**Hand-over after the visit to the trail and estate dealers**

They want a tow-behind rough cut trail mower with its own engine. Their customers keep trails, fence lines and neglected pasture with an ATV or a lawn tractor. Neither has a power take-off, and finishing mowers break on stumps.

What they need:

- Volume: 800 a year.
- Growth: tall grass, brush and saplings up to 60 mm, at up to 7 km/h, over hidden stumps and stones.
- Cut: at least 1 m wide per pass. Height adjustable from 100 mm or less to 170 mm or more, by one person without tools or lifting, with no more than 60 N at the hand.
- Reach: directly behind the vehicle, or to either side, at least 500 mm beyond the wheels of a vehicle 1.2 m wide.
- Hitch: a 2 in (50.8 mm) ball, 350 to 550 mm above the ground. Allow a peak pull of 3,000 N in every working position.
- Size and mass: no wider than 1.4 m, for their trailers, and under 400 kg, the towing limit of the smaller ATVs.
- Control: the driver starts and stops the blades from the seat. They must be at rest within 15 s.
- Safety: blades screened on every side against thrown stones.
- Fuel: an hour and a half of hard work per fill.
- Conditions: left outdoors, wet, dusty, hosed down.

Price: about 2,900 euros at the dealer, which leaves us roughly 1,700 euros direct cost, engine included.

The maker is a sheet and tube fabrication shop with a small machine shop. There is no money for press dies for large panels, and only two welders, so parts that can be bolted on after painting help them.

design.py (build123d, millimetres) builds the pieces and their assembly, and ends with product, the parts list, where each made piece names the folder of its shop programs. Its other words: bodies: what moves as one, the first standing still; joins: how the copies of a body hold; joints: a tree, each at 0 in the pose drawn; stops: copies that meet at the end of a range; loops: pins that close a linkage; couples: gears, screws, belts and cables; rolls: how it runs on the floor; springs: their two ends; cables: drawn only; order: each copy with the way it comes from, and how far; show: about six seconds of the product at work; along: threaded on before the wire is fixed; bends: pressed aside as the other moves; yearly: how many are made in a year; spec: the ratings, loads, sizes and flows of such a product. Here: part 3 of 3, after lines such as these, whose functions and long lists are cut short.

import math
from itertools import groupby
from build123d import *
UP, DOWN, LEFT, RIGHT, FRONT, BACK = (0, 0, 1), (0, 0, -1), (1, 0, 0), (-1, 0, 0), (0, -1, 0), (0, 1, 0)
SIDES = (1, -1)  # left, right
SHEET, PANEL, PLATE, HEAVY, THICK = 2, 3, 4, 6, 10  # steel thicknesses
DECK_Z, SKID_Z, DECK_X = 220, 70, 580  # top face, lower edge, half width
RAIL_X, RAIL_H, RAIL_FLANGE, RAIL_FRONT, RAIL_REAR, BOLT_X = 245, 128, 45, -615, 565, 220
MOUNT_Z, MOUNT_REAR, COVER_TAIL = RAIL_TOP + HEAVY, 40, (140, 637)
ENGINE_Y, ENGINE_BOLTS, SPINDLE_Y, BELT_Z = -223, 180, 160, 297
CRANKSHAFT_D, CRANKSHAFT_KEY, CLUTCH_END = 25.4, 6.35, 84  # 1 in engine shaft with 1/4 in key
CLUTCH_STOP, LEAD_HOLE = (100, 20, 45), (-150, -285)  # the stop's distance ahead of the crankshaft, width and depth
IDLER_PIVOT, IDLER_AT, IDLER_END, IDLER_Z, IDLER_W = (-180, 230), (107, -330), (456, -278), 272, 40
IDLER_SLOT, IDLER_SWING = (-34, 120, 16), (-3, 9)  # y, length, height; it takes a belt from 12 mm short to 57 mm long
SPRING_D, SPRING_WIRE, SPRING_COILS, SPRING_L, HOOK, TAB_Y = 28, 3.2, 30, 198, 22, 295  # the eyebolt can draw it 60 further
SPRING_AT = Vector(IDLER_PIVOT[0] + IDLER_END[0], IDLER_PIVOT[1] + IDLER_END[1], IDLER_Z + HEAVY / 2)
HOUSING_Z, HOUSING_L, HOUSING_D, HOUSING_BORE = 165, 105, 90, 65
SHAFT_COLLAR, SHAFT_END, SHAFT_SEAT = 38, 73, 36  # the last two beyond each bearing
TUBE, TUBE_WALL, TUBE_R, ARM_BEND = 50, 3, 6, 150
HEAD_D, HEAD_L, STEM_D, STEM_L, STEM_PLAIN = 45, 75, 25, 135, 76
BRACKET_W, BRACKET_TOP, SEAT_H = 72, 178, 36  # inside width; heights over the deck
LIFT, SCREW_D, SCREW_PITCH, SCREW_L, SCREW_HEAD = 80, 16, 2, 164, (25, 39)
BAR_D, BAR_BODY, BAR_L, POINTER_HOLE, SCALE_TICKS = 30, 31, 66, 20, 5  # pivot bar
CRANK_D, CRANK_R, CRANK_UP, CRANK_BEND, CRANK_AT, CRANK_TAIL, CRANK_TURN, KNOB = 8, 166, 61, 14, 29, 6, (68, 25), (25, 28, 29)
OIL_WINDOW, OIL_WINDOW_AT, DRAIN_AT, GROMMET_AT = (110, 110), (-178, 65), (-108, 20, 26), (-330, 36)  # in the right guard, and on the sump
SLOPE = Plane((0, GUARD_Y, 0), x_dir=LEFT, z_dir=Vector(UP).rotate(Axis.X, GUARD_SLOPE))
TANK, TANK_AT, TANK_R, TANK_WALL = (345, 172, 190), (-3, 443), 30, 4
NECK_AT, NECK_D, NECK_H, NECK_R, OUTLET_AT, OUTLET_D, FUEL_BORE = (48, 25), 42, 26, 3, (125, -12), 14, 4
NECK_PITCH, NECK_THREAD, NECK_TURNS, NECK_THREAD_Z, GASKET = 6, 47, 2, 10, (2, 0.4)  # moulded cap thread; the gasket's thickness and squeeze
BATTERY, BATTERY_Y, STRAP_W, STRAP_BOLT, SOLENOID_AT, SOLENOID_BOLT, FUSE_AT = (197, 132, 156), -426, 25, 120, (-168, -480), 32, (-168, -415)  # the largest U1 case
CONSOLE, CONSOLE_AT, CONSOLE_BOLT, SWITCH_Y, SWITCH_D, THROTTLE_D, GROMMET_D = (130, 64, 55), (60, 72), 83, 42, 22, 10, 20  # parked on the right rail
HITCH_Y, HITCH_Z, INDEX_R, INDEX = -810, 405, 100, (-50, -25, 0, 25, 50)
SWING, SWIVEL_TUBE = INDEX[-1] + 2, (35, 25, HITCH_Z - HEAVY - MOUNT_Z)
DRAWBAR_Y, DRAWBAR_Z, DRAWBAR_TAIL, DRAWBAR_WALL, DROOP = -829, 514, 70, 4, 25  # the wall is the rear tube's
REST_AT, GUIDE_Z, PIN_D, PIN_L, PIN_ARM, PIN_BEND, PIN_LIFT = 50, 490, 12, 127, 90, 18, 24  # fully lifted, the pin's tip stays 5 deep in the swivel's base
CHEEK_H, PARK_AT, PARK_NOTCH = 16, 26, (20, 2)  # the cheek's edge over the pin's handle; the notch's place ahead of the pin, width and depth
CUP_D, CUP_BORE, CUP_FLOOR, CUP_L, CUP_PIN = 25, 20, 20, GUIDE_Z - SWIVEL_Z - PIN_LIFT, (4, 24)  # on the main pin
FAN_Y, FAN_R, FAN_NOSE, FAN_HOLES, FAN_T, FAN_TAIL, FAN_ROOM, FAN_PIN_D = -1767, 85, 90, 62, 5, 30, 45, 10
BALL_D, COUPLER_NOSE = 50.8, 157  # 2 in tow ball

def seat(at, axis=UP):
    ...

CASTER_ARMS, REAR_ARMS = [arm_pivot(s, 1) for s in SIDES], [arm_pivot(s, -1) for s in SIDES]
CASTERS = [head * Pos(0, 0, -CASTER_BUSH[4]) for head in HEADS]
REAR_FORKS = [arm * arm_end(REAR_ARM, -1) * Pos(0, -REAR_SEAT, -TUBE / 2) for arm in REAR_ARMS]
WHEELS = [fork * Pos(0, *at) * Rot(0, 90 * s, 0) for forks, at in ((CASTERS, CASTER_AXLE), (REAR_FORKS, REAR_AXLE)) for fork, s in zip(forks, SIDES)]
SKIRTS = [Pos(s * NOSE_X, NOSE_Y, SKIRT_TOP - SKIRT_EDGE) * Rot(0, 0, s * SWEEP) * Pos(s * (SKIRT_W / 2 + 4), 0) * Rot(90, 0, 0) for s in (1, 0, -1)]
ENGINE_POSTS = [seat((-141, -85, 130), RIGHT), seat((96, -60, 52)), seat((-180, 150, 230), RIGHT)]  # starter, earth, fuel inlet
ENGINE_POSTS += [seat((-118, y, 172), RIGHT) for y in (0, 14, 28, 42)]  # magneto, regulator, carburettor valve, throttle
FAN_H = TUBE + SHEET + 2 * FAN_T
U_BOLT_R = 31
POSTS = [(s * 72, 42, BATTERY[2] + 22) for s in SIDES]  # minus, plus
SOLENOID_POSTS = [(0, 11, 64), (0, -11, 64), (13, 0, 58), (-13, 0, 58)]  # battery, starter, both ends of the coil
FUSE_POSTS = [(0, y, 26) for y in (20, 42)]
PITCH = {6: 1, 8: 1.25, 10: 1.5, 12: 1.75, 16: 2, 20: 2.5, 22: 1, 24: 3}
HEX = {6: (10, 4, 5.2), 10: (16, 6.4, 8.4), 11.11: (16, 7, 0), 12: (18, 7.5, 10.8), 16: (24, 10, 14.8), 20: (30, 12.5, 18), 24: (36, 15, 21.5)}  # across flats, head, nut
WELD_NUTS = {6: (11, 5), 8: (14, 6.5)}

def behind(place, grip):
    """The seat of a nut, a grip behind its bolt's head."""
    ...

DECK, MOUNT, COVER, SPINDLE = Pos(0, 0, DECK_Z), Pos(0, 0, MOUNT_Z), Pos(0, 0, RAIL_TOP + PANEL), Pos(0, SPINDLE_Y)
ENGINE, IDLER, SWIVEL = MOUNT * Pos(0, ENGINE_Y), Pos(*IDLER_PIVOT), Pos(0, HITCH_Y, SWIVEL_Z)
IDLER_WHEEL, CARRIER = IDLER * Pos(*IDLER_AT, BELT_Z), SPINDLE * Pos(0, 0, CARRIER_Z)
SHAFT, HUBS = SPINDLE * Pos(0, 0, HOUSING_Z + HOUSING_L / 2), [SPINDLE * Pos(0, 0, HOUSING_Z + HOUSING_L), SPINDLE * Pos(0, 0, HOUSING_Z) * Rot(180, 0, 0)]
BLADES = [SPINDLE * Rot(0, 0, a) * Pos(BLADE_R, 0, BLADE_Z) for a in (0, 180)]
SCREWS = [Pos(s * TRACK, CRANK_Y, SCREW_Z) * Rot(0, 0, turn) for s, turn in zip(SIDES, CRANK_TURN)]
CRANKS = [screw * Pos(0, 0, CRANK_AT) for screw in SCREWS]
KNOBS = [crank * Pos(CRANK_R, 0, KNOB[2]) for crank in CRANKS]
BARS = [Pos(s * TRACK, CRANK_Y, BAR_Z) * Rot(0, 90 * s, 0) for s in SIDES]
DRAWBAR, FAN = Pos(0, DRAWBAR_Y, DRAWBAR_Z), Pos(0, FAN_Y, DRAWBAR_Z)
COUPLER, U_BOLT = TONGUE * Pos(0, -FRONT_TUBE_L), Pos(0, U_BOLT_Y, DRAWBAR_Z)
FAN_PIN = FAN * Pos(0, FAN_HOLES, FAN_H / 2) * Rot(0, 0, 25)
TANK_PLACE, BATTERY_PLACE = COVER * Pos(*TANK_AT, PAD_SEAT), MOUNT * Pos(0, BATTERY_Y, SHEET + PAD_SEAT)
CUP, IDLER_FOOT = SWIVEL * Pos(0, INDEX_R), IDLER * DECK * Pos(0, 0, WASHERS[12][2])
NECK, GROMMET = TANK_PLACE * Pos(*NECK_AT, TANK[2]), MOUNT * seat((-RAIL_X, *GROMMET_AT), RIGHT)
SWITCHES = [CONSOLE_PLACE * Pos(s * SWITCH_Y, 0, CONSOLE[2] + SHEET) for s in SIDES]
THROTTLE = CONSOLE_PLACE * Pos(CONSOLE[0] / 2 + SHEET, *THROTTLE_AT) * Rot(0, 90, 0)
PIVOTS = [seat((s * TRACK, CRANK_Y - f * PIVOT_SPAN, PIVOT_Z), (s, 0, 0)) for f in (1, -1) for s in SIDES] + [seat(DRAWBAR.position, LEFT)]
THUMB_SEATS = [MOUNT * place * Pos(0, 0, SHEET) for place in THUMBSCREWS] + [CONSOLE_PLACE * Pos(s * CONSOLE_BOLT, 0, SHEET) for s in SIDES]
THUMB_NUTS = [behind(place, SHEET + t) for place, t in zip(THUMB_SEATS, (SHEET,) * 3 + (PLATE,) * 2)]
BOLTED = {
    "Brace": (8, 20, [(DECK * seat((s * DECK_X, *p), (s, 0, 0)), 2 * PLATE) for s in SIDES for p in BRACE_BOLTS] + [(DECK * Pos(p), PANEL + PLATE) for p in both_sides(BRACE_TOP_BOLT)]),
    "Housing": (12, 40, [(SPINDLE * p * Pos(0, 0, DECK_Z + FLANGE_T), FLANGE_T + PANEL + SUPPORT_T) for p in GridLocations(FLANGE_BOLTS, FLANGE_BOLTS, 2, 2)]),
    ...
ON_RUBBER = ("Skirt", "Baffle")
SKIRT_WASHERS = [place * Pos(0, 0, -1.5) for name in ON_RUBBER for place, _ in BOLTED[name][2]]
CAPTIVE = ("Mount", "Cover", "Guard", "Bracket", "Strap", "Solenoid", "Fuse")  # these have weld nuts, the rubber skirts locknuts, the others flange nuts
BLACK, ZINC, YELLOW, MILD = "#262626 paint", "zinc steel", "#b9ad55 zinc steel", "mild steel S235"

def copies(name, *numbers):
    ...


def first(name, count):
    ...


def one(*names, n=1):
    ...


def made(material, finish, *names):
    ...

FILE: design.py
def bought(sold_as, *names, **more):
    return {name: {"bought": sold_as, **more} for name in names}


def thread(male, d, start, end, pitch=None):
    """A thread between two points, or two heights on the z axis."""
    start, end = [p if isinstance(p, tuple) else (0, 0, p) for p in (start, end)]
    return {"male": male, "d": d, "pitch": pitch or PITCH[d], "from": start, "to": end}


def flange_bolt(d, length, *names, finish=ZINC):
    return bought(f"serrated hex flange bolt M{d} x {length}, class 8.8, zinc plated, DIN 6921", *names, material="steel, class 8.8", finish=finish, threads=[thread(True, d, 0, -length)])


def shank_bolt(d, length, *names, grade="8.8"):
    """A bolt whose plain shank is a pivot or takes shear."""
    threaded = 2 * d + (25 if length > 200 else 6)
    return bought(f"hex bolt M{d} x {length}, class {grade}, zinc plated, DIN 931", *names, material=f"steel, class {grade}", finish=ZINC, threads=[thread(True, d, threaded - length, -length)])


def nut(sold_as, d, height, *names, material="steel, class 8", finish=ZINC):
    return bought(sold_as, *names, material=material, finish=finish, threads=[thread(False, d, 0, height)])


ENGINE_UNIT, CLUTCH_UNIT = "vertical-shaft petrol engine 603 cc, 10.8 kW, electric start, shaft 25.4 mm, with muffler", "electric blade clutch with brake 12 V 50 W, bore 25.4 mm, B pulley"

WHEEL_UNIT, IDLER_UNIT, FAN_PIN_UNIT = "pneumatic turf wheel 16 x 6.50-8 with greased bearings, bore 20, 280 kg", "flat idler pulley 83 mm with ball bearing, bore 10", "wire lock pin 10 x 65"
U_BOLT_UNIT, CAP_UNIT = "U-bolt M6 x 56 with plate", f"vented fuel cap for a {NECK_THREAD} x {NECK_PITCH} neck thread, with NBR gasket"
pieces = {
    **made(MILD, BLACK, "Deck side", "Skirt rail", "Front wall", "Rear wall", "Bracket seat", "Left brace", "Right brace", "Left rail", "Right rail", "Spring tab",
           "Belt cover", "Clutch stop", "Mount rib", "Nose wall", "Swivel tube", "Stop stud", "Left guard", "Right guard", "Front guard", "Guard cover", "Battery panel", "Tank guard",
           "Battery tray", "Battery strap", "Console", "Idler arm", "Idler tube", "Rear baffle", "Cross brace", "Hub", "Stump disc", "Bracket wall", "Bracket top", "Pivot tube",
           "Head tube", "Pin guide", "Fan packing", "Tank bracket"),
    **made("ductile iron", BLACK, "Spindle housing"),
    **made("structural steel S355", BLACK, "Deck", "Support plate", "Engine mount", "Index plate", "Carrier bar", "Caster arm", "Rear arm", "Lever", "Caster fork", "Rear fork",
           "Fork doubler", "Stem", "Swivel base", "Swivel cheek", "Drawbar rest", "Rear tube", "Front tube", "Fan plate"),
    **made("structural steel S355", ZINC, "Height screw", "Pivot sleeve", "Fan sleeve", "Swivel sleeve"),
    **made("alloy steel 42CrMo4", ZINC, "Crank"),
    **made("alloy steel 42CrMo4", YELLOW, "Main pin"),
    **made("free-cutting steel 11SMnPb30", ZINC, "Pivot bar", "Spring cup"),
    **made("stainless steel 304", "stainless steel", "Pin spring"),
    **made("steel DC01", BLACK, "Pulley half"),
    **made("alloy steel 42CrMo4", "blackened steel", "Spindle shaft", "Blade bush"),
    **made("alloy steel 42CrMo4", BLACK, "Blade"),
    **made("spring steel", ZINC, "Idler spring"),
    **made("rubber", "#383838 rubber", "Skirt", "Rear skirt", "Tail skirt"),
    **made("HDPE", "#6e665f plastic", "Tank"),
    **bought(ENGINE_UNIT, "Engine", material="cast aluminium", finish="#c4c3d6 paint", grams=35000,
             threads=[thread(False, 10, (p.position.X, p.position.Y, 0), (p.position.X, p.position.Y, 30)) for p in GridLocations(ENGINE_BOLTS, ENGINE_BOLTS, 2, 2)]
             + [thread(False, 12, DRAIN_AT, tuple(Vector(DRAIN_AT) + (15, 0, 0)), 1.5)]),
    **bought("oil drain valve M12 x 1.5 with 150 mm extension and hose barb", "Drain valve", material="brass", finish="brass", grams=180, threads=[thread(True, 12, 0, -12, 1.5)]),
    **bought(ENGINE_UNIT, "Muffler", material="steel", finish="aluminium", grams=3000),
    **bought(ENGINE_UNIT, "Crankshaft", material="forged steel", finish="steel", grams=750, threads=[thread(False, 11.11, 4 - CLUTCH_END, 66 - CLUTCH_END, 1.27)]),
    **bought(CLUTCH_UNIT, "Clutch coil", "Clutch rotor", material="steel", finish=ZINC, grams=2000),
    **bought("hex bolt 7/16-20 x 2.5, grade 8", "Clutch bolt", material="steel, class 10.9", finish=ZINC, threads=[thread(True, 11.11, 0, -63.5, 1.27)]),
    **bought("conical spring washer 11.5 x 36 x 4", "Clutch washer", material="steel", finish=ZINC),
    **bought("V-belt B, 17 x 11, inside length 1422, aramid cord for mowers", "Belt", material="rubber", finish="black rubber", grams=270),
    **bought(IDLER_UNIT, "Idler pulley", "Idler bearing", material="steel", finish=ZINC),
    **bought("forged eyebolt M10 x 110", "Eyebolt", material="steel", finish="blackened steel", threads=[thread(True, 10, -24, -124)]),
    **bought(WHEEL_UNIT, "Tyre", material="rubber", finish="black rubber", grams=3600),
    **bought(WHEEL_UNIT, "Rim", material=MILD, finish=BLACK, grams=2000),
    **bought(WHEEL_UNIT, "Wheel bearings", material="bearing steel", finish="steel", grams=500),
    **bought("ball coupler for 2 in ball and 50 mm tube, 900 kg", "Coupler", material="steel", finish=ZINC, grams=1400),
    **bought(FAN_PIN_UNIT, "Fan pin", material="steel", finish=ZINC),
    **bought(FAN_PIN_UNIT, "Fan pin wire", material="spring steel", finish=ZINC, flexible=True),
    **bought(U_BOLT_UNIT, "U-bolt", material="steel", finish=ZINC, threads=[thread(True, 6, (s * U_BOLT_R, 0, -42), (s * U_BOLT_R, 0, -15)) for s in SIDES]),
    **bought(U_BOLT_UNIT, "U-bolt plate", material="steel", finish=ZINC),
    **bought("lead-acid starter battery U1, 12 V", "Battery", material="PP", finish="black plastic", grams=7000),
    **bought("starter solenoid 12 V 150 A, four posts", "Solenoid", material="steel", finish=ZINC, grams=200),
    **bought("sealed blade fuse holder with fuse 20 A", "Fuse holder", material="PA6", finish="black plastic", grams=25),
    **bought("twist-lock throttle and choke cable with T-knob, M10", "Throttle", material="steel", finish="black plastic", grams=45, threads=[thread(True, THROTTLE_D, 0, -15)]),
    **bought("self-adhesive closed-cell NBR foam strip 25 x 10", "Pad", material="foam", finish="black rubber", grams=5),
    **bought("sealed key switch off-run-start, five terminals, 12 V 20 A, M22", "Key switch", material="PA6", finish="black plastic", grams=40, threads=[thread(True, SWITCH_D, 0, -12)]),
    **bought("sealed pull-on blade switch, one make and one break contact, 12 V 10 A, M22", "Blade switch", material="PA6", finish="red plastic", grams=40, threads=[thread(True, SWITCH_D, 0, -12)]),
    **bought("rubber grommet 20 x 15 x 2", "Console grommet", material="rubber", finish="black rubber"),
    **bought("rubber grommet 20 x 15 x 6", "Clutch grommet", material="rubber", finish="black rubber"),
    **bought(CAP_UNIT, "Fuel cap", material="HDPE", finish="black plastic", grams=40), **bought(CAP_UNIT, "Cap gasket", material="rubber NBR", finish="black rubber"),
    **bought("fuel tank bush for a 14 mm hole", "Fuel bush", material="rubber NBR", finish="black rubber"),
    **bought("push-in fuel elbow 6 mm with dip tube", "Fuel outlet", material="brass", finish="brass", grams=30),
    **bought("ribbed plug for tube 50 x 50 x 3", "Tube plug", material="polyethylene", finish="black plastic", grams=15),
    **bought("revolving crank knob 25 x 28, bore 8", "Knob", material="PA6", finish="black plastic"),
    **bought("push nut 8 mm", "Push nut", material="spring steel", finish=ZINC, flexible=True),
    **bought("flanged sintered bush 25 x 32 x 20, flange 39 x 3.5", "Caster bush", material="sintered bronze", finish="bronze"),
    **bought("flanged sintered bush 16 x 22 x 16, flange 28 x 3", "Screw bush", material="sintered bronze", finish="bronze"),
    **bought("parallel key DIN6885 A 8 x 7 x 25, steel C45", "Key", material="steel C45", finish="bright steel"),
    **bought("large or penny washer M6, 30 x 1.5, zinc steel", "Skirt washer", material="mild steel", finish=ZINC),
    **bought("spacer sleeve 12 x 8.4 x 8", "Pointer sleeve", material="steel", finish=ZINC),
    **bought("spacer sleeve 16 x 12.5 x 65", "Idler sleeve", material="steel", finish=ZINC), **bought("spacer sleeve 16 x 10.5 x 44", "Coupler sleeve", material="steel", finish=ZINC),
    **bought("slotted spring pin 3 x 24, ISO 8752", "Crank pin", material="spring steel", finish=ZINC), **bought("slotted spring pin 4 x 24, ISO 8752", "Cup pin", material="spring steel", finish=ZINC),
    **bought("shim washer 25 x 50 x 1", "Swivel shim", material="steel", finish=ZINC),
    **bought("knurled thumb screw M6 x 16, with collar and nylon patch, head 24 x 15", "Thumbscrew", material="stainless steel 303", finish="stainless steel", threads=[thread(True, 6, 0, -16)]),
    **bought("sealed ball bearing 6306-2RS C3", "Outer ring", "Inner ring", material="bearing steel", finish="steel"),
    **shank_bolt(10, 70, "Coupler bolt"), **shank_bolt(12, 100, "Idler pivot"), **shank_bolt(20, 90, "Fan bolt"),
    **shank_bolt(20, 120, "Pivot bolt"), **shank_bolt(20, 220, "Axle bolt"), **shank_bolt(24, 110, "Swivel bolt"),
    **shank_bolt(20, 65, "Blade bolt", grade="10.9"),
    **bought("ISO7040 M10", "Coupler nut"), **bought("ISO7040 M12", "Idler locknut"), **bought("ISO7040 M20", "Pivot nut", "Axle nut", "Fan nut"),
    **bought("ISO7040 M24", "Spindle nut", "Swivel nut"), **bought("ISO7040 M24", "Stem nut", material="steel", finish=YELLOW),
    **bought("ISO7040 M6", "U-bolt nut", "Skirt nut", "Baffle nut"), **bought("ISO4032 M10", "Eyebolt nut"), **bought("ISO4035 M10", "Throttle nut"), **bought("ISO7089 M12", "Idler washer"),
    **bought("ISO7089 M20", "Pivot washer", "Fan washer"), **bought("ISO7089 M24", "Spindle washer", "Swivel washer"), **bought("ISO7089 M24", "Stem washer", material="steel", finish=YELLOW),
    **nut("all-metal two-way locknut M16", 16, 14.8, "Stop nut"), **nut("full-height self-locking nut M20, class 10, ISO 7040", 20, HEX[20][2], "Blade nut", material="steel, class 10"),
    **nut("weld nut M6, DIN 929", 6, 5, "Thumbscrew nut", material=MILD, finish=BLACK), **nut("serrated hex lock nut M22x1, 26 across flats, 2.5 high", SWITCH_D, 2.5, "Switch nut"),
    **flange_bolt(8, 20, "Pointer"), **flange_bolt(10, 30, "Engine bolt"),
}
for name, (d, length, _) in BOLTED.items():
    pieces |= flange_bolt(d, length, f"{name} bolt", finish=YELLOW if name == "Guard" else ZINC)
    if name in CAPTIVE:
        pieces |= nut(f"weld nut M{d}, DIN 929", d, WELD_NUTS[d][1], f"{name} nut", material=MILD, finish=BLACK)
    elif name not in ON_RUBBER:
        pieces |= nut(f"serrated flange nut M{d}, class 8, zinc plated, DIN 6923", d, d, f"{name} nut")
for name, threads in {
    "Spindle shaft": [thread(True, 24, s * (HOUSING_L / 2 + SHAFT_SEAT), s * (HOUSING_L / 2 + SHAFT_END)) for s in SIDES],
    "Stem": [thread(True, 24, STEM_PLAIN, STEM_L)],
    "Height screw": [thread(True, SCREW_D, -15, -SCREW_L)],
    "Pivot bar": [thread(False, SCREW_D, (-BAR_D / 2, 0, 0), (BAR_D / 2, 0, 0)), thread(False, 8, BAR_L / 2, BAR_L / 2 - 16)],
}.items():
    pieces[name]["threads"] = threads


def join(kind, to, *others):
    return [[other, to, kind] for other in others]


def hinge(name, on, at, axis, **more):
    return {"name": name, "type": "hinge", "on": on, "moves": name, "at": list(at.position), "axis": list(axis), **more}


def slide(name, on, at, travel, axis=UP, **more):
    return {**hinge(name, on, at, axis, range=[0, travel], **more), "type": "slide"}


def stop(joint, at, *between):
    return {"joint": joint, "at": at, "between": between}


def put(names, way=UP, travel=150, then=()):
    """From its place it leaves along way, then by the further moves."""
    return {"put": names, "path": [list(Vector(way) * travel), *then]} if then else {"put": names, "from": list(way), "travel": travel}


def group(name, *steps, way=UP, travel=300, then=()):
    """Built aside, then put on."""
    return [{"group": name, "steps": [{"put": step} if isinstance(step, list) else step for step in steps]}, put([f"@{name}"], way, travel, then)]


def along(name, places, travel=40, then=()):
    """Each copy comes along its own z axis."""
    ways = enumerate([[round(v, 5) for v in Plane(place).z_dir] for place in places], 1)
    return [put([f"{name}-{n}" for n, _ in same], way, travel, then) for way, same in groupby(ways, key=lambda item: item[1])]


def bolt_in(name, travel=0):
    _, length, seats = BOLTED[name]
    return along(f"{name} bolt", [place for place, _ in seats], travel or length + 5)


def bolt_up(name, then=()):
    return bolt_in(name) + along(f"{name} nut", [behind(*pair) for pair in BOLTED[name][2]], 20, then)


def half(name, count, n):
    """The copies on the left (n = 1) or on the right (n = 2)."""
    return first(name, n * count)[-count:]


def wheel_steps(n):
    out = Plane(WHEELS[n - 1]).z_dir
    return [put(one("Tyre", "Rim", "Wheel bearings", n=n), DOWN, 300), put([f"Axle bolt-{n}"], out, 230), put([f"Axle nut-{n}"], -out, 40)]


def pivot_steps(n):
    out = Plane(PIVOTS[n - 1]).z_dir
    return [put([f"Pivot washer-{n}"], out, 20), put([f"Pivot bolt-{n}"], out, 130), put([f"Pivot nut-{n}"], -out, 45)]


STAND_UP = 90 + math.degrees(math.asin((REST_AT - THICK) / math.hypot(DRAWBAR_TAIL, TUBE / 2)) - math.atan(TUBE / 2 / DRAWBAR_TAIL))
TO_GROUND = math.degrees(math.asin((DRAWBAR_Z - TUBE / 2 - 2) / (DRAWBAR_Y - COUPLER.position.Y + COUPLER_NOSE)))
FOLD = 180 - 2 * math.degrees(math.atan(TUBE / 2 / FAN_ROOM))
CRANK_RANGE, CRANK_LOCKED = LIFT / SCREW_PITCH * 360, [turn + 90 for turn in CRANK_TURN]  # it can be locked every half turn
PIN_TURN, PARKED = 54, {"main pin.slide": CHEEK_H - PARK_NOTCH[1] + PIN_D / 2, "main pin.turn": -math.degrees(math.atan(2 * PARK_AT / (BRACKET_W + HEAVY)))}
bodies = {
    "frame": ["Deck-1"],
    "engine": one("Crankshaft", "Clutch rotor", "Clutch washer", "Clutch bolt"),
    "spindle": one("Spindle shaft", "Carrier bar", "Stump disc")
    + [c for name in ("Inner ring", "Key", "Hub", "Spindle washer", "Spindle nut", "Pulley half", "Blade bush", "Blade bolt", "Blade nut") for c in first(name, 2)],
    "blade 1": ["Blade-1"], "blade 2": ["Blade-2"],
    "idler": one("Idler arm", "Idler tube", "Idler bearing", "Idler bolt", "Idler nut"), "idler pulley": ["Idler pulley-1"],
    "swivel": one("Swivel base", "Drawbar rest", "Pin guide") + first("Swivel cheek", 2) + one("Pivot sleeve", "Pivot washer", "Pivot bolt", "Pivot nut", n=5),
    "main pin": one("Main pin", "Spring cup", "Cup pin"),
    "drawbar": one("Rear tube", "U-bolt", "U-bolt plate") + first("U-bolt nut", 2) + ["Pivot tube-5"],
    "tongue": one("Front tube", "Fan packing", "Fan sleeve", "Fan washer", "Fan bolt", "Fan nut", "Coupler") + first("Fan plate", 2) + first("Coupler sleeve", 2) + first("Coupler bolt", 2) + first("Coupler nut", 2),
    "fan pin": ["Fan pin-1"], "fan clip": ["Fan pin wire-1"], "fuel cap": one("Fuel cap", "Cap gasket"),
}
MOUNT_NUTS = first("Strap nut", 2) + first("Solenoid nut", 2) + ["Fuse nut-1"]
joins = [  # MIG welds; the weld nuts and the pulley's halves are resistance welded
    *join("weld", "Deck-1", *first("Deck side", 2), *first("Bracket seat", 2), *first("Cross brace", 2), *one("Skirt rail", "Front wall", "Rear wall", "Rear baffle")),
    *join("weld", "Rear baffle-1", *first("Deck side", 2)), *join("weld", "Tank guard-1", "Tank bracket-1"),
    *join("weld", "Engine mount-1", *one("Nose wall", "Swivel tube", "Clutch stop", "Battery tray"), *first("Mount rib", 2), *MOUNT_NUTS), *join("weld", "Index plate-1", "Nose wall-1", *first("Stop stud", 2)),
    *join("weld", "Left rail-1", "Spring tab-1"), *join("weld", "Front guard-1", *first("Thumbscrew nut", 3)), *join("weld", "Right rail-1", *copies("Thumbscrew nut", 4, 5)),
    *join("press", "Spindle housing-1", *first("Outer ring", 2)), *join("press", "Spindle shaft-1", *first("Inner ring", 2)),
    *join("weld", "Pulley half-1", "Hub-1", "Pulley half-2"), *join("weld", "Pulley half-2", "Hub-1"), *join("weld", "Carrier bar-1", "Hub-2", "Stump disc-1"),
    *join("weld", "Idler arm-1", "Idler tube-1"), *join("press", "Fuel bush-1", "Tank-1", "Fuel outlet-1"), *join("press", "Cup pin-1", "Spring cup-1", "Main pin-1"),
    *join("glue", "Belt cover-1", "Pad-1", "Pad-2"), *join("glue", "Battery tray-1", "Pad-3", "Pad-4"),
    *join("weld", "Swivel base-1", *first("Swivel cheek", 2), "Drawbar rest-1"), *join("weld", "Pin guide-1", *first("Swivel cheek", 2)), *join("weld", "Drawbar rest-1", *first("Swivel cheek", 2)),
    *join("weld", "Rear tube-1", "Pivot tube-5"), *join("weld", "Front tube-1", "Fan packing-1", "Fan plate-2"), *join("weld", "Fan packing-1", "Fan plate-1"),
]
joints = [
    hinge("engine", "frame", ENGINE, DOWN), hinge("spindle", "frame", SHAFT, DOWN),
    *[hinge(f"blade {n}", "spindle", blade, UP, holds_by="load") for n, blade in enumerate(BLADES, 1)],
    hinge("idler", "frame", IDLER * Pos(0, 0, IDLER_Z), UP, range=IDLER_SWING), hinge("idler pulley", "idler", IDLER_WHEEL, DOWN),
    {**hinge("main pin", "swivel", CUP, UP, range={"slide": [0, PIN_LIFT], "turn": [-PIN_TURN, 180 + PIN_TURN]}, after={"main pin.slide": PIN_LIFT}), "type": "turn-slide"},
    {**hinge("fuel cap", "frame", NECK, UP, range=[0, 360 * (NECK_TURNS + 2)], pitch=NECK_PITCH, comes_out=True, holds_by=["Cap gasket-1", "Tank-1"]), "type": "screw"},
    hinge("swivel", "frame", SWIVEL, UP, range=[-SWING, SWING], after={"main pin.slide": PIN_LIFT}, holds_by=["Main pin-1", "Index plate-1"]),
    hinge("drawbar", "swivel", DRAWBAR, LEFT, range=[-STAND_UP, TO_GROUND], holds_by="posed"),  # it lies on the vehicle's ball, or on the ground; over a crest it goes on to DROOP
    slide("fan pin", "drawbar", FAN_PIN, FAN_H + 15, comes_out=True, holds_by="hand", after={"fan clip": 50}),
    slide("fan clip", "fan pin", FAN_PIN, 50, Plane(FAN_PIN).x_dir, loose=True),
    hinge("tongue", "drawbar", FAN, UP, range=[-FOLD, FOLD], after={"fan clip": 50, "fan pin": FAN_H + 15}, holds_by=["Fan pin-1", "Fan plate-1"]),
]
stops = [stop("swivel", s * SWING, "Swivel base-1", f"Stop stud-{n}") for n, s in enumerate(SIDES, 1)] + [stop("idler", at, "Idler arm-1", "Left rail-1") for at in IDLER_SWING]
stops += [stop("drawbar", -STAND_UP, "Rear tube-1", "Drawbar rest-1"), stop("main pin.slide", 0, "Spring cup-1", "Swivel base-1"), stop("main pin.slide", PIN_LIFT, "Spring cup-1", "Pin guide-1")]
stops += [stop("tongue", s * FOLD, "Front tube-1", "Rear tube-1") for s in SIDES]
stops += [stop("main pin.turn", at, "Main pin-1", f"Swivel cheek-{n}") for n, at in enumerate((-PIN_TURN, 180 + PIN_TURN), 1)]
couples = [{"follows": "spindle", "drive": "engine", "between": ["Pulley half-1", "Clutch rotor-1"], "belt": "Belt-1"},
           {"follows": "idler pulley", "drive": "engine", "between": ["Idler pulley-1", "Clutch rotor-1"], "belt": "Belt-1", "crossed": True}]
loops, rails, seats, adjusters, running_gear = [], [], [], [], []

for n, (side, s) in enumerate(zip(("left", "right"), SIDES), 1):
    front_levers, rear_levers, walls = copies("Lever", 2 * n - 1, 2 * n), copies("Lever", 2 * n + 3, 2 * n + 4), copies("Bracket wall", 2 * n - 1, 2 * n)
    bushes, stop_nuts, push_nuts = copies("Caster bush", n, n + 2), copies("Stop nut", n, n + 2), copies("Push nut", n, n + 2)
    rail, rail_nuts, seat_nuts, guard_nuts = f"{side.title()} rail-1", half("Mount nut", 4, n) + half("Cover nut", 3, n), half("Bracket nut", 10, n), half("Guard nut", 4, n)
    stem, front, rear, across = Plane(CASTERS[n - 1]).z_dir, Plane(CASTER_ARMS[n - 1]), Plane(REAR_ARMS[n - 1]), Plane(CRANKS[n - 1]).y_dir
    bodies |= {
        f"{side} crank": one("Height screw", "Crank pin", n=n) + stop_nuts, f"{side} handle": [f"Crank-{n}", *push_nuts], f"{side} knob": [f"Knob-{n}"],
        f"{side} bar": one("Pivot bar", "Pointer sleeve", "Pointer", n=n),
        f"{side} caster arm": one("Caster arm", "Pivot tube", "Head tube", n=n) + front_levers + bushes,
        f"{side} caster": one("Caster fork", "Fork doubler", "Stem", "Stem washer", "Stem nut", "Wheel bearings", "Axle bolt", "Axle nut", n=n),
        f"{side} rear arm": one("Rear arm", "Rear fork", "Tube plug", n=n) + one("Pivot tube", "Fork doubler", "Wheel bearings", "Axle bolt", "Axle nut", n=n + 2) + rear_levers,
        f"{side} front wheel": one("Tyre", "Rim", n=n), f"{side} rear wheel": one("Tyre", "Rim", n=n + 2),
    }
    joins += [
        *join("weld", rail, *rail_nuts), *join("weld", f"Bracket seat-{n}", *seat_nuts), *join("weld", "Front guard-1", *guard_nuts[:3]), *join("weld", f"{side.title()} guard-1", guard_nuts[3]),
        *join("weld", f"Bracket top-{n}", *walls), *join("press", f"Bracket top-{n}", f"Screw bush-{n}"), *join("press", f"Height screw-{n}", f"Crank pin-{n}"), *join("press", f"Crank-{n}", *push_nuts),
        *join("weld", f"Caster arm-{n}", *one("Pivot tube", "Head tube", n=n), *front_levers), *join("press", f"Head tube-{n}", *bushes), *join("weld", f"Fork doubler-{n}", *one("Caster fork", "Stem", n=n)),
        *join("weld", f"Rear arm-{n}", f"Pivot tube-{n + 2}", f"Rear fork-{n}", *rear_levers), *join("weld", f"Rear fork-{n}", f"Fork doubler-{n + 2}"), *join("press", f"Rear arm-{n}", f"Tube plug-{n}"),
    ]
    joints += [
        hinge(f"{side} crank", "frame", SCREWS[n - 1], DOWN, range=[0, CRANK_RANGE]), slide(f"{side} bar", "frame", BARS[n - 1], LIFT),
        hinge(f"{side} handle", f"{side} crank", CRANKS[n - 1], -across, range=[0, 180], after={f"{side} crank": CRANK_LOCKED[n - 1]}), hinge(f"{side} knob", f"{side} handle", KNOBS[n - 1], UP),
        hinge(f"{side} caster arm", "frame", PIVOTS[n - 1], LEFT), hinge(f"{side} rear arm", "frame", PIVOTS[n + 1], RIGHT),
        hinge(f"{side} caster", f"{side} caster arm", CASTERS[n - 1], stem, holds_by="load"),
        hinge(f"{side} front wheel", f"{side} caster", WHEELS[n - 1], LEFT), hinge(f"{side} rear wheel", f"{side} rear arm", WHEELS[n + 1], LEFT),
    ]
    stops += [stop(f"{side} bar", at, f"Pivot bar-{n}", stop_nut) for at, stop_nut in zip((LIFT, 0), stop_nuts)] + [stop(f"{side} handle", at, *one("Crank", "Height screw", n=n)) for at in (0, 180)]
    couples += [{"follows": f"{side} bar", "drive": f"{side} crank", "ratio": SCREW_PITCH / 360, "between": one("Pivot bar", "Height screw", n=n)}]
    loops += [{"type": "slot", "between": [f"{side} {name} arm", f"{side} bar"], "at": list(BARS[n - 1].position), "axis": LEFT, "along": list(arm.x_dir)} for name, arm in (("caster", front), ("rear", rear))]
    seats += group(f"{side} seat", [f"Bracket seat-{n}"], put(seat_nuts[:5], RIGHT, 5, [(0, 0, 100)]), put(seat_nuts[5:], LEFT, 5, [(0, 0, 100)]))
    rails += group(f"{side} rail", [rail], put(rail_nuts, DOWN, 5, [(-s * 100, 0, 0)]), put(["Spring tab-1"] if s > 0 else copies("Thumbscrew nut", 4, 5), LEFT), way=(s, 0, 0), travel=60, then=[(0, 40, 0), (s * 45, 0, 0), (0, 0, 300)])
    adjusters += [
        *group(f"{side} adjuster", [f"Bracket top-{n}"], put(walls[:1], LEFT), put(walls[1:], RIGHT), put([f"Screw bush-{n}"]),
               *group(f"{side} screw", [f"Height screw-{n}"], put([f"Crank-{n}"]), put([f"Crank pin-{n}"], across), put(push_nuts[:1]), put([f"Knob-{n}"]), put(push_nuts[1:])),
               put(stop_nuts[:1], DOWN, 200), put([f"Pivot bar-{n}"], DOWN), put(stop_nuts[1:], DOWN), put([f"Pointer sleeve-{n}"], (s, 0, 0)), put([f"Pointer-{n}"], (s, 0, 0))),
    ]
    running_gear += [
        *group(f"{side} caster arm", [f"Caster arm-{n}"], put([f"Pivot tube-{n}"], LEFT), put(front_levers, -front.x_dir), put([f"Head tube-{n}"], FRONT),
               put(bushes[:1], stem), put(bushes[1:], -stem), put([f"Pivot sleeve-{n}"], LEFT), way=front.x_dir, travel=500),
        *pivot_steps(n),
        *group(f"{side} rear arm", [f"Rear arm-{n}"], put([f"Pivot tube-{n + 2}"], LEFT), put(rear_levers, -rear.x_dir), put([f"Rear fork-{n}"], -Plane(REAR_FORKS[n - 1]).z_dir),
               put([f"Fork doubler-{n + 2}"], -Plane(REAR_FORKS[n - 1]).z_dir), put([f"Tube plug-{n}"], Plane(REAR_FORKS[n - 1]).y_dir), put([f"Pivot sleeve-{n + 2}"], LEFT), way=rear.x_dir, travel=500),
        *pivot_steps(n + 2),
        *group(f"{side} caster", [f"Caster fork-{n}"], put([f"Fork doubler-{n}"], -stem), put([f"Stem-{n}"], stem), way=-stem), put([f"Stem washer-{n}"], stem), put([f"Stem nut-{n}"], stem),
        *wheel_steps(n), *wheel_steps(n + 2),
    ]

order = [
    {"put": ["Deck-1"]}, put(first("Deck side", 2), DOWN), put(["Rear baffle-1", *first("Cross brace", 2)], DOWN, 200), put(one("Skirt rail", "Front wall", "Rear wall")), *seats,
    put(one("Left brace", "Right brace", "Support plate"), DOWN, 200), *bolt_up("Brace"),
    *along("Skirt", SKIRTS), put([*first("Rear skirt", 2), "Tail skirt-1"], BACK), *along("Skirt washer", SKIRT_WASHERS), *bolt_up("Skirt", [(0, 0, 300)]), *bolt_up("Baffle", [(0, 0, -300)]),
    *group("spindle", ["Spindle housing-1"], put(one("Outer ring", "Inner ring", n=2), DOWN), put(["Spindle shaft-1"], travel=250),
           put(one("Outer ring", "Inner ring")), put(first("Key", 2), LEFT)),
    *bolt_up("Housing"),
    put(["Idler pivot-1"], DOWN), put(["Idler washer-1"]), put(["Idler sleeve-1"]),
    *group("idler", ["Idler arm-1"], put(["Idler tube-1"]), put(one("Idler pulley", "Idler bearing")), *bolt_up("Idler")), put(["Idler washer-2"]), put(["Idler locknut-1"]),
    *rails, *bolt_in("Rail"), *bolt_in("Support"), *[put(half("Rail nut", 3, n) + half("Support nut", 2, n), UP, 95, [(-s * 40, 0, 0), (0, 0, 200)]) for n, s in enumerate(SIDES, 1)],
    *group("pulley", ["Hub-1"], put(["Pulley half-1"]), put(["Pulley half-2"])), put(["Spindle washer-1"]), put(["Spindle nut-1"]),
    *group("carrier", ["Carrier bar-1"], put(["Hub-2"]), put(["Stump disc-1"], DOWN), put(first("Blade", 2), DOWN), put(first("Blade bush", 2), DOWN),
           put(first("Blade bolt", 2), DOWN), put(first("Blade nut", 2)), way=DOWN),
    put(["Spindle washer-2"], DOWN), put(["Spindle nut-2"], DOWN),
    *group("engine mount", ["Engine mount-1"], put(one("Nose wall", "Swivel tube", "Battery tray")), put(["Index plate-1"]), put(first("Stop stud", 2)),
           put(["Clutch stop-1", *first("Mount rib", 2), *MOUNT_NUTS], DOWN), put([*one("Clutch grommet", "Solenoid", "Fuse holder"), "Pad-3", "Pad-4"]), *bolt_in("Solenoid", 200), *bolt_in("Fuse", 200),
           put(["Battery-1"]), put(["Battery strap-1"], travel=200), *bolt_in("Strap", 200),
           put(one("Engine", "Muffler", "Crankshaft"), travel=300), put(first("Engine bolt", 4), DOWN), put(["Drain valve-1"], RIGHT),
           put(one("Clutch coil", "Clutch rotor"), DOWN), put(["Clutch washer-1"], DOWN), put(["Clutch bolt-1"], DOWN)),
    put(copies("Mount bolt", 1, 2, 5, 6), travel=500),
    {"put": ["Belt-1"], "in_place": "wound"},
    *group("eyebolt", ["Eyebolt-1"], put(["Eyebolt nut-1"], BACK), way=FRONT, travel=60), put(["Eyebolt nut-2"], BACK), put(["Idler spring-1"], LEFT),
    *group("tank", ["Belt cover-1"], put(first("Pad", 2)), put(["Tank-1"]), *group("tank guard", ["Tank guard-1"], put(["Tank bracket-1"], DOWN, 200), travel=250), *bolt_up("Tank"),
           put(["Fuel bush-1"]), put(["Fuel outlet-1"], travel=250), travel=20, then=[(0, 650, 0)]),
    {**put(one("Fuel cap", "Cap gasket"), travel=NECK_H), "lead": NECK_PITCH, "at": list(NECK.position)},
    *[put(half("Cover bolt", 3, n), UP, 25, [(s * 80, 0, 0), (0, 0, 500)]) for n, s in enumerate(SIDES, 1)],
    *group("front guard", ["Front guard-1"], *along("Thumbscrew nut", THUMB_NUTS[:3]), put(copies("Guard nut", 1, 2, 3), RIGHT, 5, [(0, 300, 0)]), put(copies("Guard nut", 5, 6, 7), LEFT, 5, [(0, 300, 0)]), travel=450),
    *group("left guard", ["Left guard-1"], put(["Guard nut-4"], RIGHT), way=LEFT, travel=450),
    *group("right guard", ["Right guard-1"], put(["Guard nut-8"], LEFT), put(["Console grommet-1"], RIGHT), way=RIGHT, travel=450),
    put(copies("Mount bolt", 3, 4, 7, 8), travel=500),
    put(["Guard cover-1"], FRONT), *bolt_in("Guard", 450), put(["Battery panel-1"], SLOPE.z_dir),
    *group("console", ["Console-1"], put(one("Key switch", "Blade switch"), RIGHT), put(first("Switch nut", 2), LEFT),
           put(["Throttle-1"], FRONT), put(["Throttle nut-1"], BACK), way=RIGHT, travel=400), *along("Thumbscrew", THUMB_SEATS, 400),
    *adjusters, *along("Bracket bolt", [place for place, _ in BOLTED["Bracket"][2]], 25, [(0, 0, 600)]), *running_gear,
    put(["Swivel shim-1"]),
    *group("swivel", ["Swivel base-1"], put(["Drawbar rest-1"]), put(["Swivel cheek-1"], LEFT), put(["Swivel cheek-2"], RIGHT), put(["Pin guide-1"]),
           *group("spring cup", ["Spring cup-1"], put(["Pin spring-1"]), way=BACK, travel=100), put(["Main pin-1"]), put(["Cup pin-1"], BACK)),
    put(["Swivel sleeve-1"], travel=250), put(["Swivel washer-2"], travel=250), put(["Swivel bolt-1"], travel=250), put(["Swivel washer-1"], DOWN, 40), put(["Swivel nut-1"], DOWN, 50),
    *group("rear tube", ["Rear tube-1"], put(["Pivot tube-5"], LEFT), put(["Pivot sleeve-5"], LEFT)), *pivot_steps(5), put(["U-bolt-1"]), put(["U-bolt plate-1"], DOWN), put(first("U-bolt nut", 2), DOWN), put(["Fan sleeve-1"]),
    *group("tongue", ["Front tube-1"], put(["Fan packing-1"]), put(["Fan plate-1"]), put(["Fan plate-2"], DOWN), put(["Coupler sleeve-2"], FRONT), put(["Coupler sleeve-1"], FRONT),
           put(["Coupler-1"]), put(first("Coupler bolt", 2), LEFT), put(first("Coupler nut", 2), RIGHT), way=FRONT),
    put(["Fan washer-1"]), put(["Fan bolt-1"]), put(["Fan nut-1"], DOWN), put(["Fan pin-1"]), put(["Fan pin wire-1"], Plane(FAN_PIN).x_dir),
]


def port(place):
    """A cable's point on the frame and its direction there."""
    return ["frame", list(place.position), list(Plane(place).z_dir)]


def cable(d, colour, start, end, *through):
    return {"d": d, "finish": f"{colour} rubber", "through": [port(start), *[port(seat(*p)) for p in through], port(behind(end, 0))]}


# Leads, throttle cable and fuel hose
# Their terminals, ties and hose clips are left out
MINUS, PLUS = [BATTERY_PLACE * Pos(post) for post in POSTS]
STARTER, EARTH, FUEL_INLET, MAGNETO, REGULATOR, FUEL_VALVE, GOVERNOR = [ENGINE * post for post in ENGINE_POSTS]
RELAY_IN, RELAY_OUT, RELAY_COIL, RELAY_EARTH = [MOUNT * Pos(SOLENOID_AT) * Pos(post) for post in SOLENOID_POSTS]
FUSE_IN, FUSE_OUT = [MOUNT * Pos(FUSE_AT) * Pos(post) for post in FUSE_POSTS]
KEY_FEED, KEY_RUN, KEY_START, KEY_STOP, KEY_EARTH = [behind(SWITCHES[0] * tab, 40) for tab in PolarLocations(7, 5)]
BLADES_IN, BLADES_OUT, INTERLOCK_IN, INTERLOCK_OUT = [behind(SWITCHES[1] * tab, 40) for tab in PolarLocations(7, 4)]
CLUTCH_IN, CLUTCH_EARTH = [ENGINE * seat((-72, 0, z), RIGHT) for z in (-22, -30)]
GUARD_HOLE, TO_CLUTCH = tuple(GROMMET.position), ((*LEAD_HOLE, MOUNT_Z), DOWN)
# The harness is 3.2 m long, so that the console rides on the towing vehicle; parked, it lies coiled on the deck
COIL = [((x, y, DECK_Z + z), way) for z in (10, 24) for x, y, way in ((-410, -90, BACK), (-410, 240, BACK), (-350, 300, LEFT), (-290, 240, FRONT), (-290, -90, FRONT), (-350, -150, RIGHT))]
HARNESS = [(GUARD_HOLE, RIGHT), ((-350, -290, DECK_Z + 70), (-1, 1, -2)), *COIL, ((-380, -60, DECK_Z + 50), BACK), ((-320, -10, DECK_Z + 24), (1, 1, 0)), ((-256, CONSOLE_AT[0], DECK_Z + 45), UP)]
TO_CONSOLE, FROM_ENGINE = [((-200, -360, MOUNT_Z + 50), BACK), *HARNESS], [((-205, -270, MOUNT_Z + 120), DOWN), *HARNESS]
# The throttle cable, 3.9 m, needs bends of R 75 or more: it leaves the guard's open rear, lies in a coil of its own, and comes along the rail to the throttle
LOOP_AT, LOOP_R, LOOP_TURNS, LOOP_DROP = (-350, 410, DECK_Z + 32), 95, 4.5, 6
LOOPS = [(Vector(LOOP_AT) + Vector(-LOOP_R, 0, -LOOP_DROP * a / 360).rotate(Axis.Z, -a), Vector(BACK).rotate(Axis.Z, -a)) for a in range(0, int(LOOP_TURNS * 360) + 1, 45)]
TO_THROTTLE = [((-196, -149, MOUNT_Z + 169), (-5, 5, -1)), ((-228, -71, MOUNT_Z + 155), (0, 4, -1)), ((-305, 120, MOUNT_Z + 35), (-3, 4, -3)), *LOOPS, (THROTTLE.position + (0, 130, 0), FRONT)]
LINK = ((-RAIL_X - 10, CONSOLE_AT[0], DECK_Z + CONSOLE_AT[1] + 16), BACK)
ACROSS = [((0, -345, MOUNT_Z + 50), RIGHT), ((-130, -345, MOUNT_Z + 55), RIGHT)]
cables = [
    cable(8, "red", PLUS, RELAY_IN), cable(8, "red", RELAY_OUT, STARTER), cable(8, "black", MINUS, EARTH),
    cable(3, "red", RELAY_IN, FUSE_IN), cable(3, "red", FUSE_OUT, KEY_FEED, *TO_CONSOLE),  # supply
    cable(3, "red", REGULATOR, FUSE_OUT, FROM_ENGINE[0], ((-200, -300, MOUNT_Z + 70), FRONT)),  # charging
    cable(3, "green", KEY_START, INTERLOCK_IN, LINK), cable(3, "green", RELAY_COIL, INTERLOCK_OUT, ((-160, -420, MOUNT_Z + 75), BACK), *TO_CONSOLE),  # it starts only with the blades off
    cable(3, "white", EARTH, RELAY_EARTH, *ACROSS, ((-185, -420, MOUNT_Z + 75), FRONT)),
    cable(3, "grey", KEY_RUN, BLADES_IN, LINK), cable(3, "grey", FUEL_VALVE, BLADES_IN, *FROM_ENGINE),  # run
    cable(3, "brown", CLUTCH_IN, BLADES_OUT, (TO_CLUTCH[0], UP), *HARNESS), cable(3, "white", EARTH, CLUTCH_EARTH, ACROSS[0], TO_CLUTCH),  # blades
    cable(3, "black", MAGNETO, KEY_STOP, *FROM_ENGINE), cable(3, "white", EARTH, KEY_EARTH, *ACROSS, *TO_CONSOLE),  # off earths the magneto
    cable(5, "black", GOVERNOR, behind(THROTTLE, 25), *TO_THROTTLE),
    cable(10, "black", TANK_PLACE * Pos(OUTLET_AT) * seat((0, 24, TANK[2] + 10), BACK), FUEL_INLET, ((122, 520, 556), BACK), ((105, 565, 490), DOWN), ((0, 570, 390), RIGHT),
          ((-215, 570, 380), RIGHT), ((-270, 490, 375), FRONT), ((-270, 330, 375), FRONT), ((-215, 130, 385), FRONT), ((-215, -20, 480), UP)),
]

product = {
    "name": "Tow-behind rough cut trail mower", "yearly": 800, "pieces": pieces, "bodies": bodies, "joins": joins, "joints": joints, "stops": stops, "loops": loops, "couples": couples,
    "bends": [["Belt-1", "Idler pulley-1"], ["Belt-1", "Idler bearing-1"]], "cables": cables,
    "springs": [{"copy": "Idler spring-1", "from": ["idler", list(SPRING_AT + (0, HOOK))], "to": ["frame", list(SPRING_AT + (0, HOOK + SPRING_L))]},
                {"copy": "Pin spring-1", "from": ["main pin", list(CUP.position + (0, 0, CUP_FLOOR))], "to": ["swivel", [0, HITCH_Y + INDEX_R, GUIDE_Z]]}],
    "rolls": {"along": FRONT, "wheels": [[f"{side} {end} wheel", f"Tyre-{n}"] for n, (end, side) in enumerate([(e, s) for e in ("front", "rear") for s in ("left", "right")], 1)]},
    "order": order,
    "spec": {"size": [3556, 1184, None], "grams": 290000, "volts": 12,
             "work": [{"drive": f"{side} crank", "by": "hand", "out": f"{side} bar", "travel": LIFT, "newtons": 2300} for side in ("left", "right")],
             "loads": [{"on": "Coupler-1", "newtons": 3000, "way": FRONT}, {"joint": "spindle", "newton_metres": 70}]},
    "show": [
        {"move": {"left crank": 360 + CRANK_LOCKED[0], "right crank": 360 + CRANK_LOCKED[1], "fan clip": 50}, "seconds": 0.9},
        {"move": {"left handle": 180, "right handle": 180, "main pin.slide": PIN_LIFT, "fan pin": FAN_H + 15}, "seconds": 0.6},
        {"move": {"main pin.turn": PARKED["main pin.turn"]}, "seconds": 0.2}, {"move": PARKED, "seconds": 0.1}, {"move": {"swivel": INDEX[1], "tongue": -INDEX[1]}, "seconds": 0.9},
        {"move": {"main pin.slide": PIN_LIFT}, "seconds": 0.1}, {"move": {"main pin.turn": 0}, "seconds": 0.2}, {"move": {"main pin.slide": 0, "fan pin": 0}, "seconds": 0.3},
        {"move": {"fan clip": 0}, "seconds": 0.2}, {"move": {"engine": 3600, "roll": 900}, "seconds": 2.5, "steady": True},
    ],
}
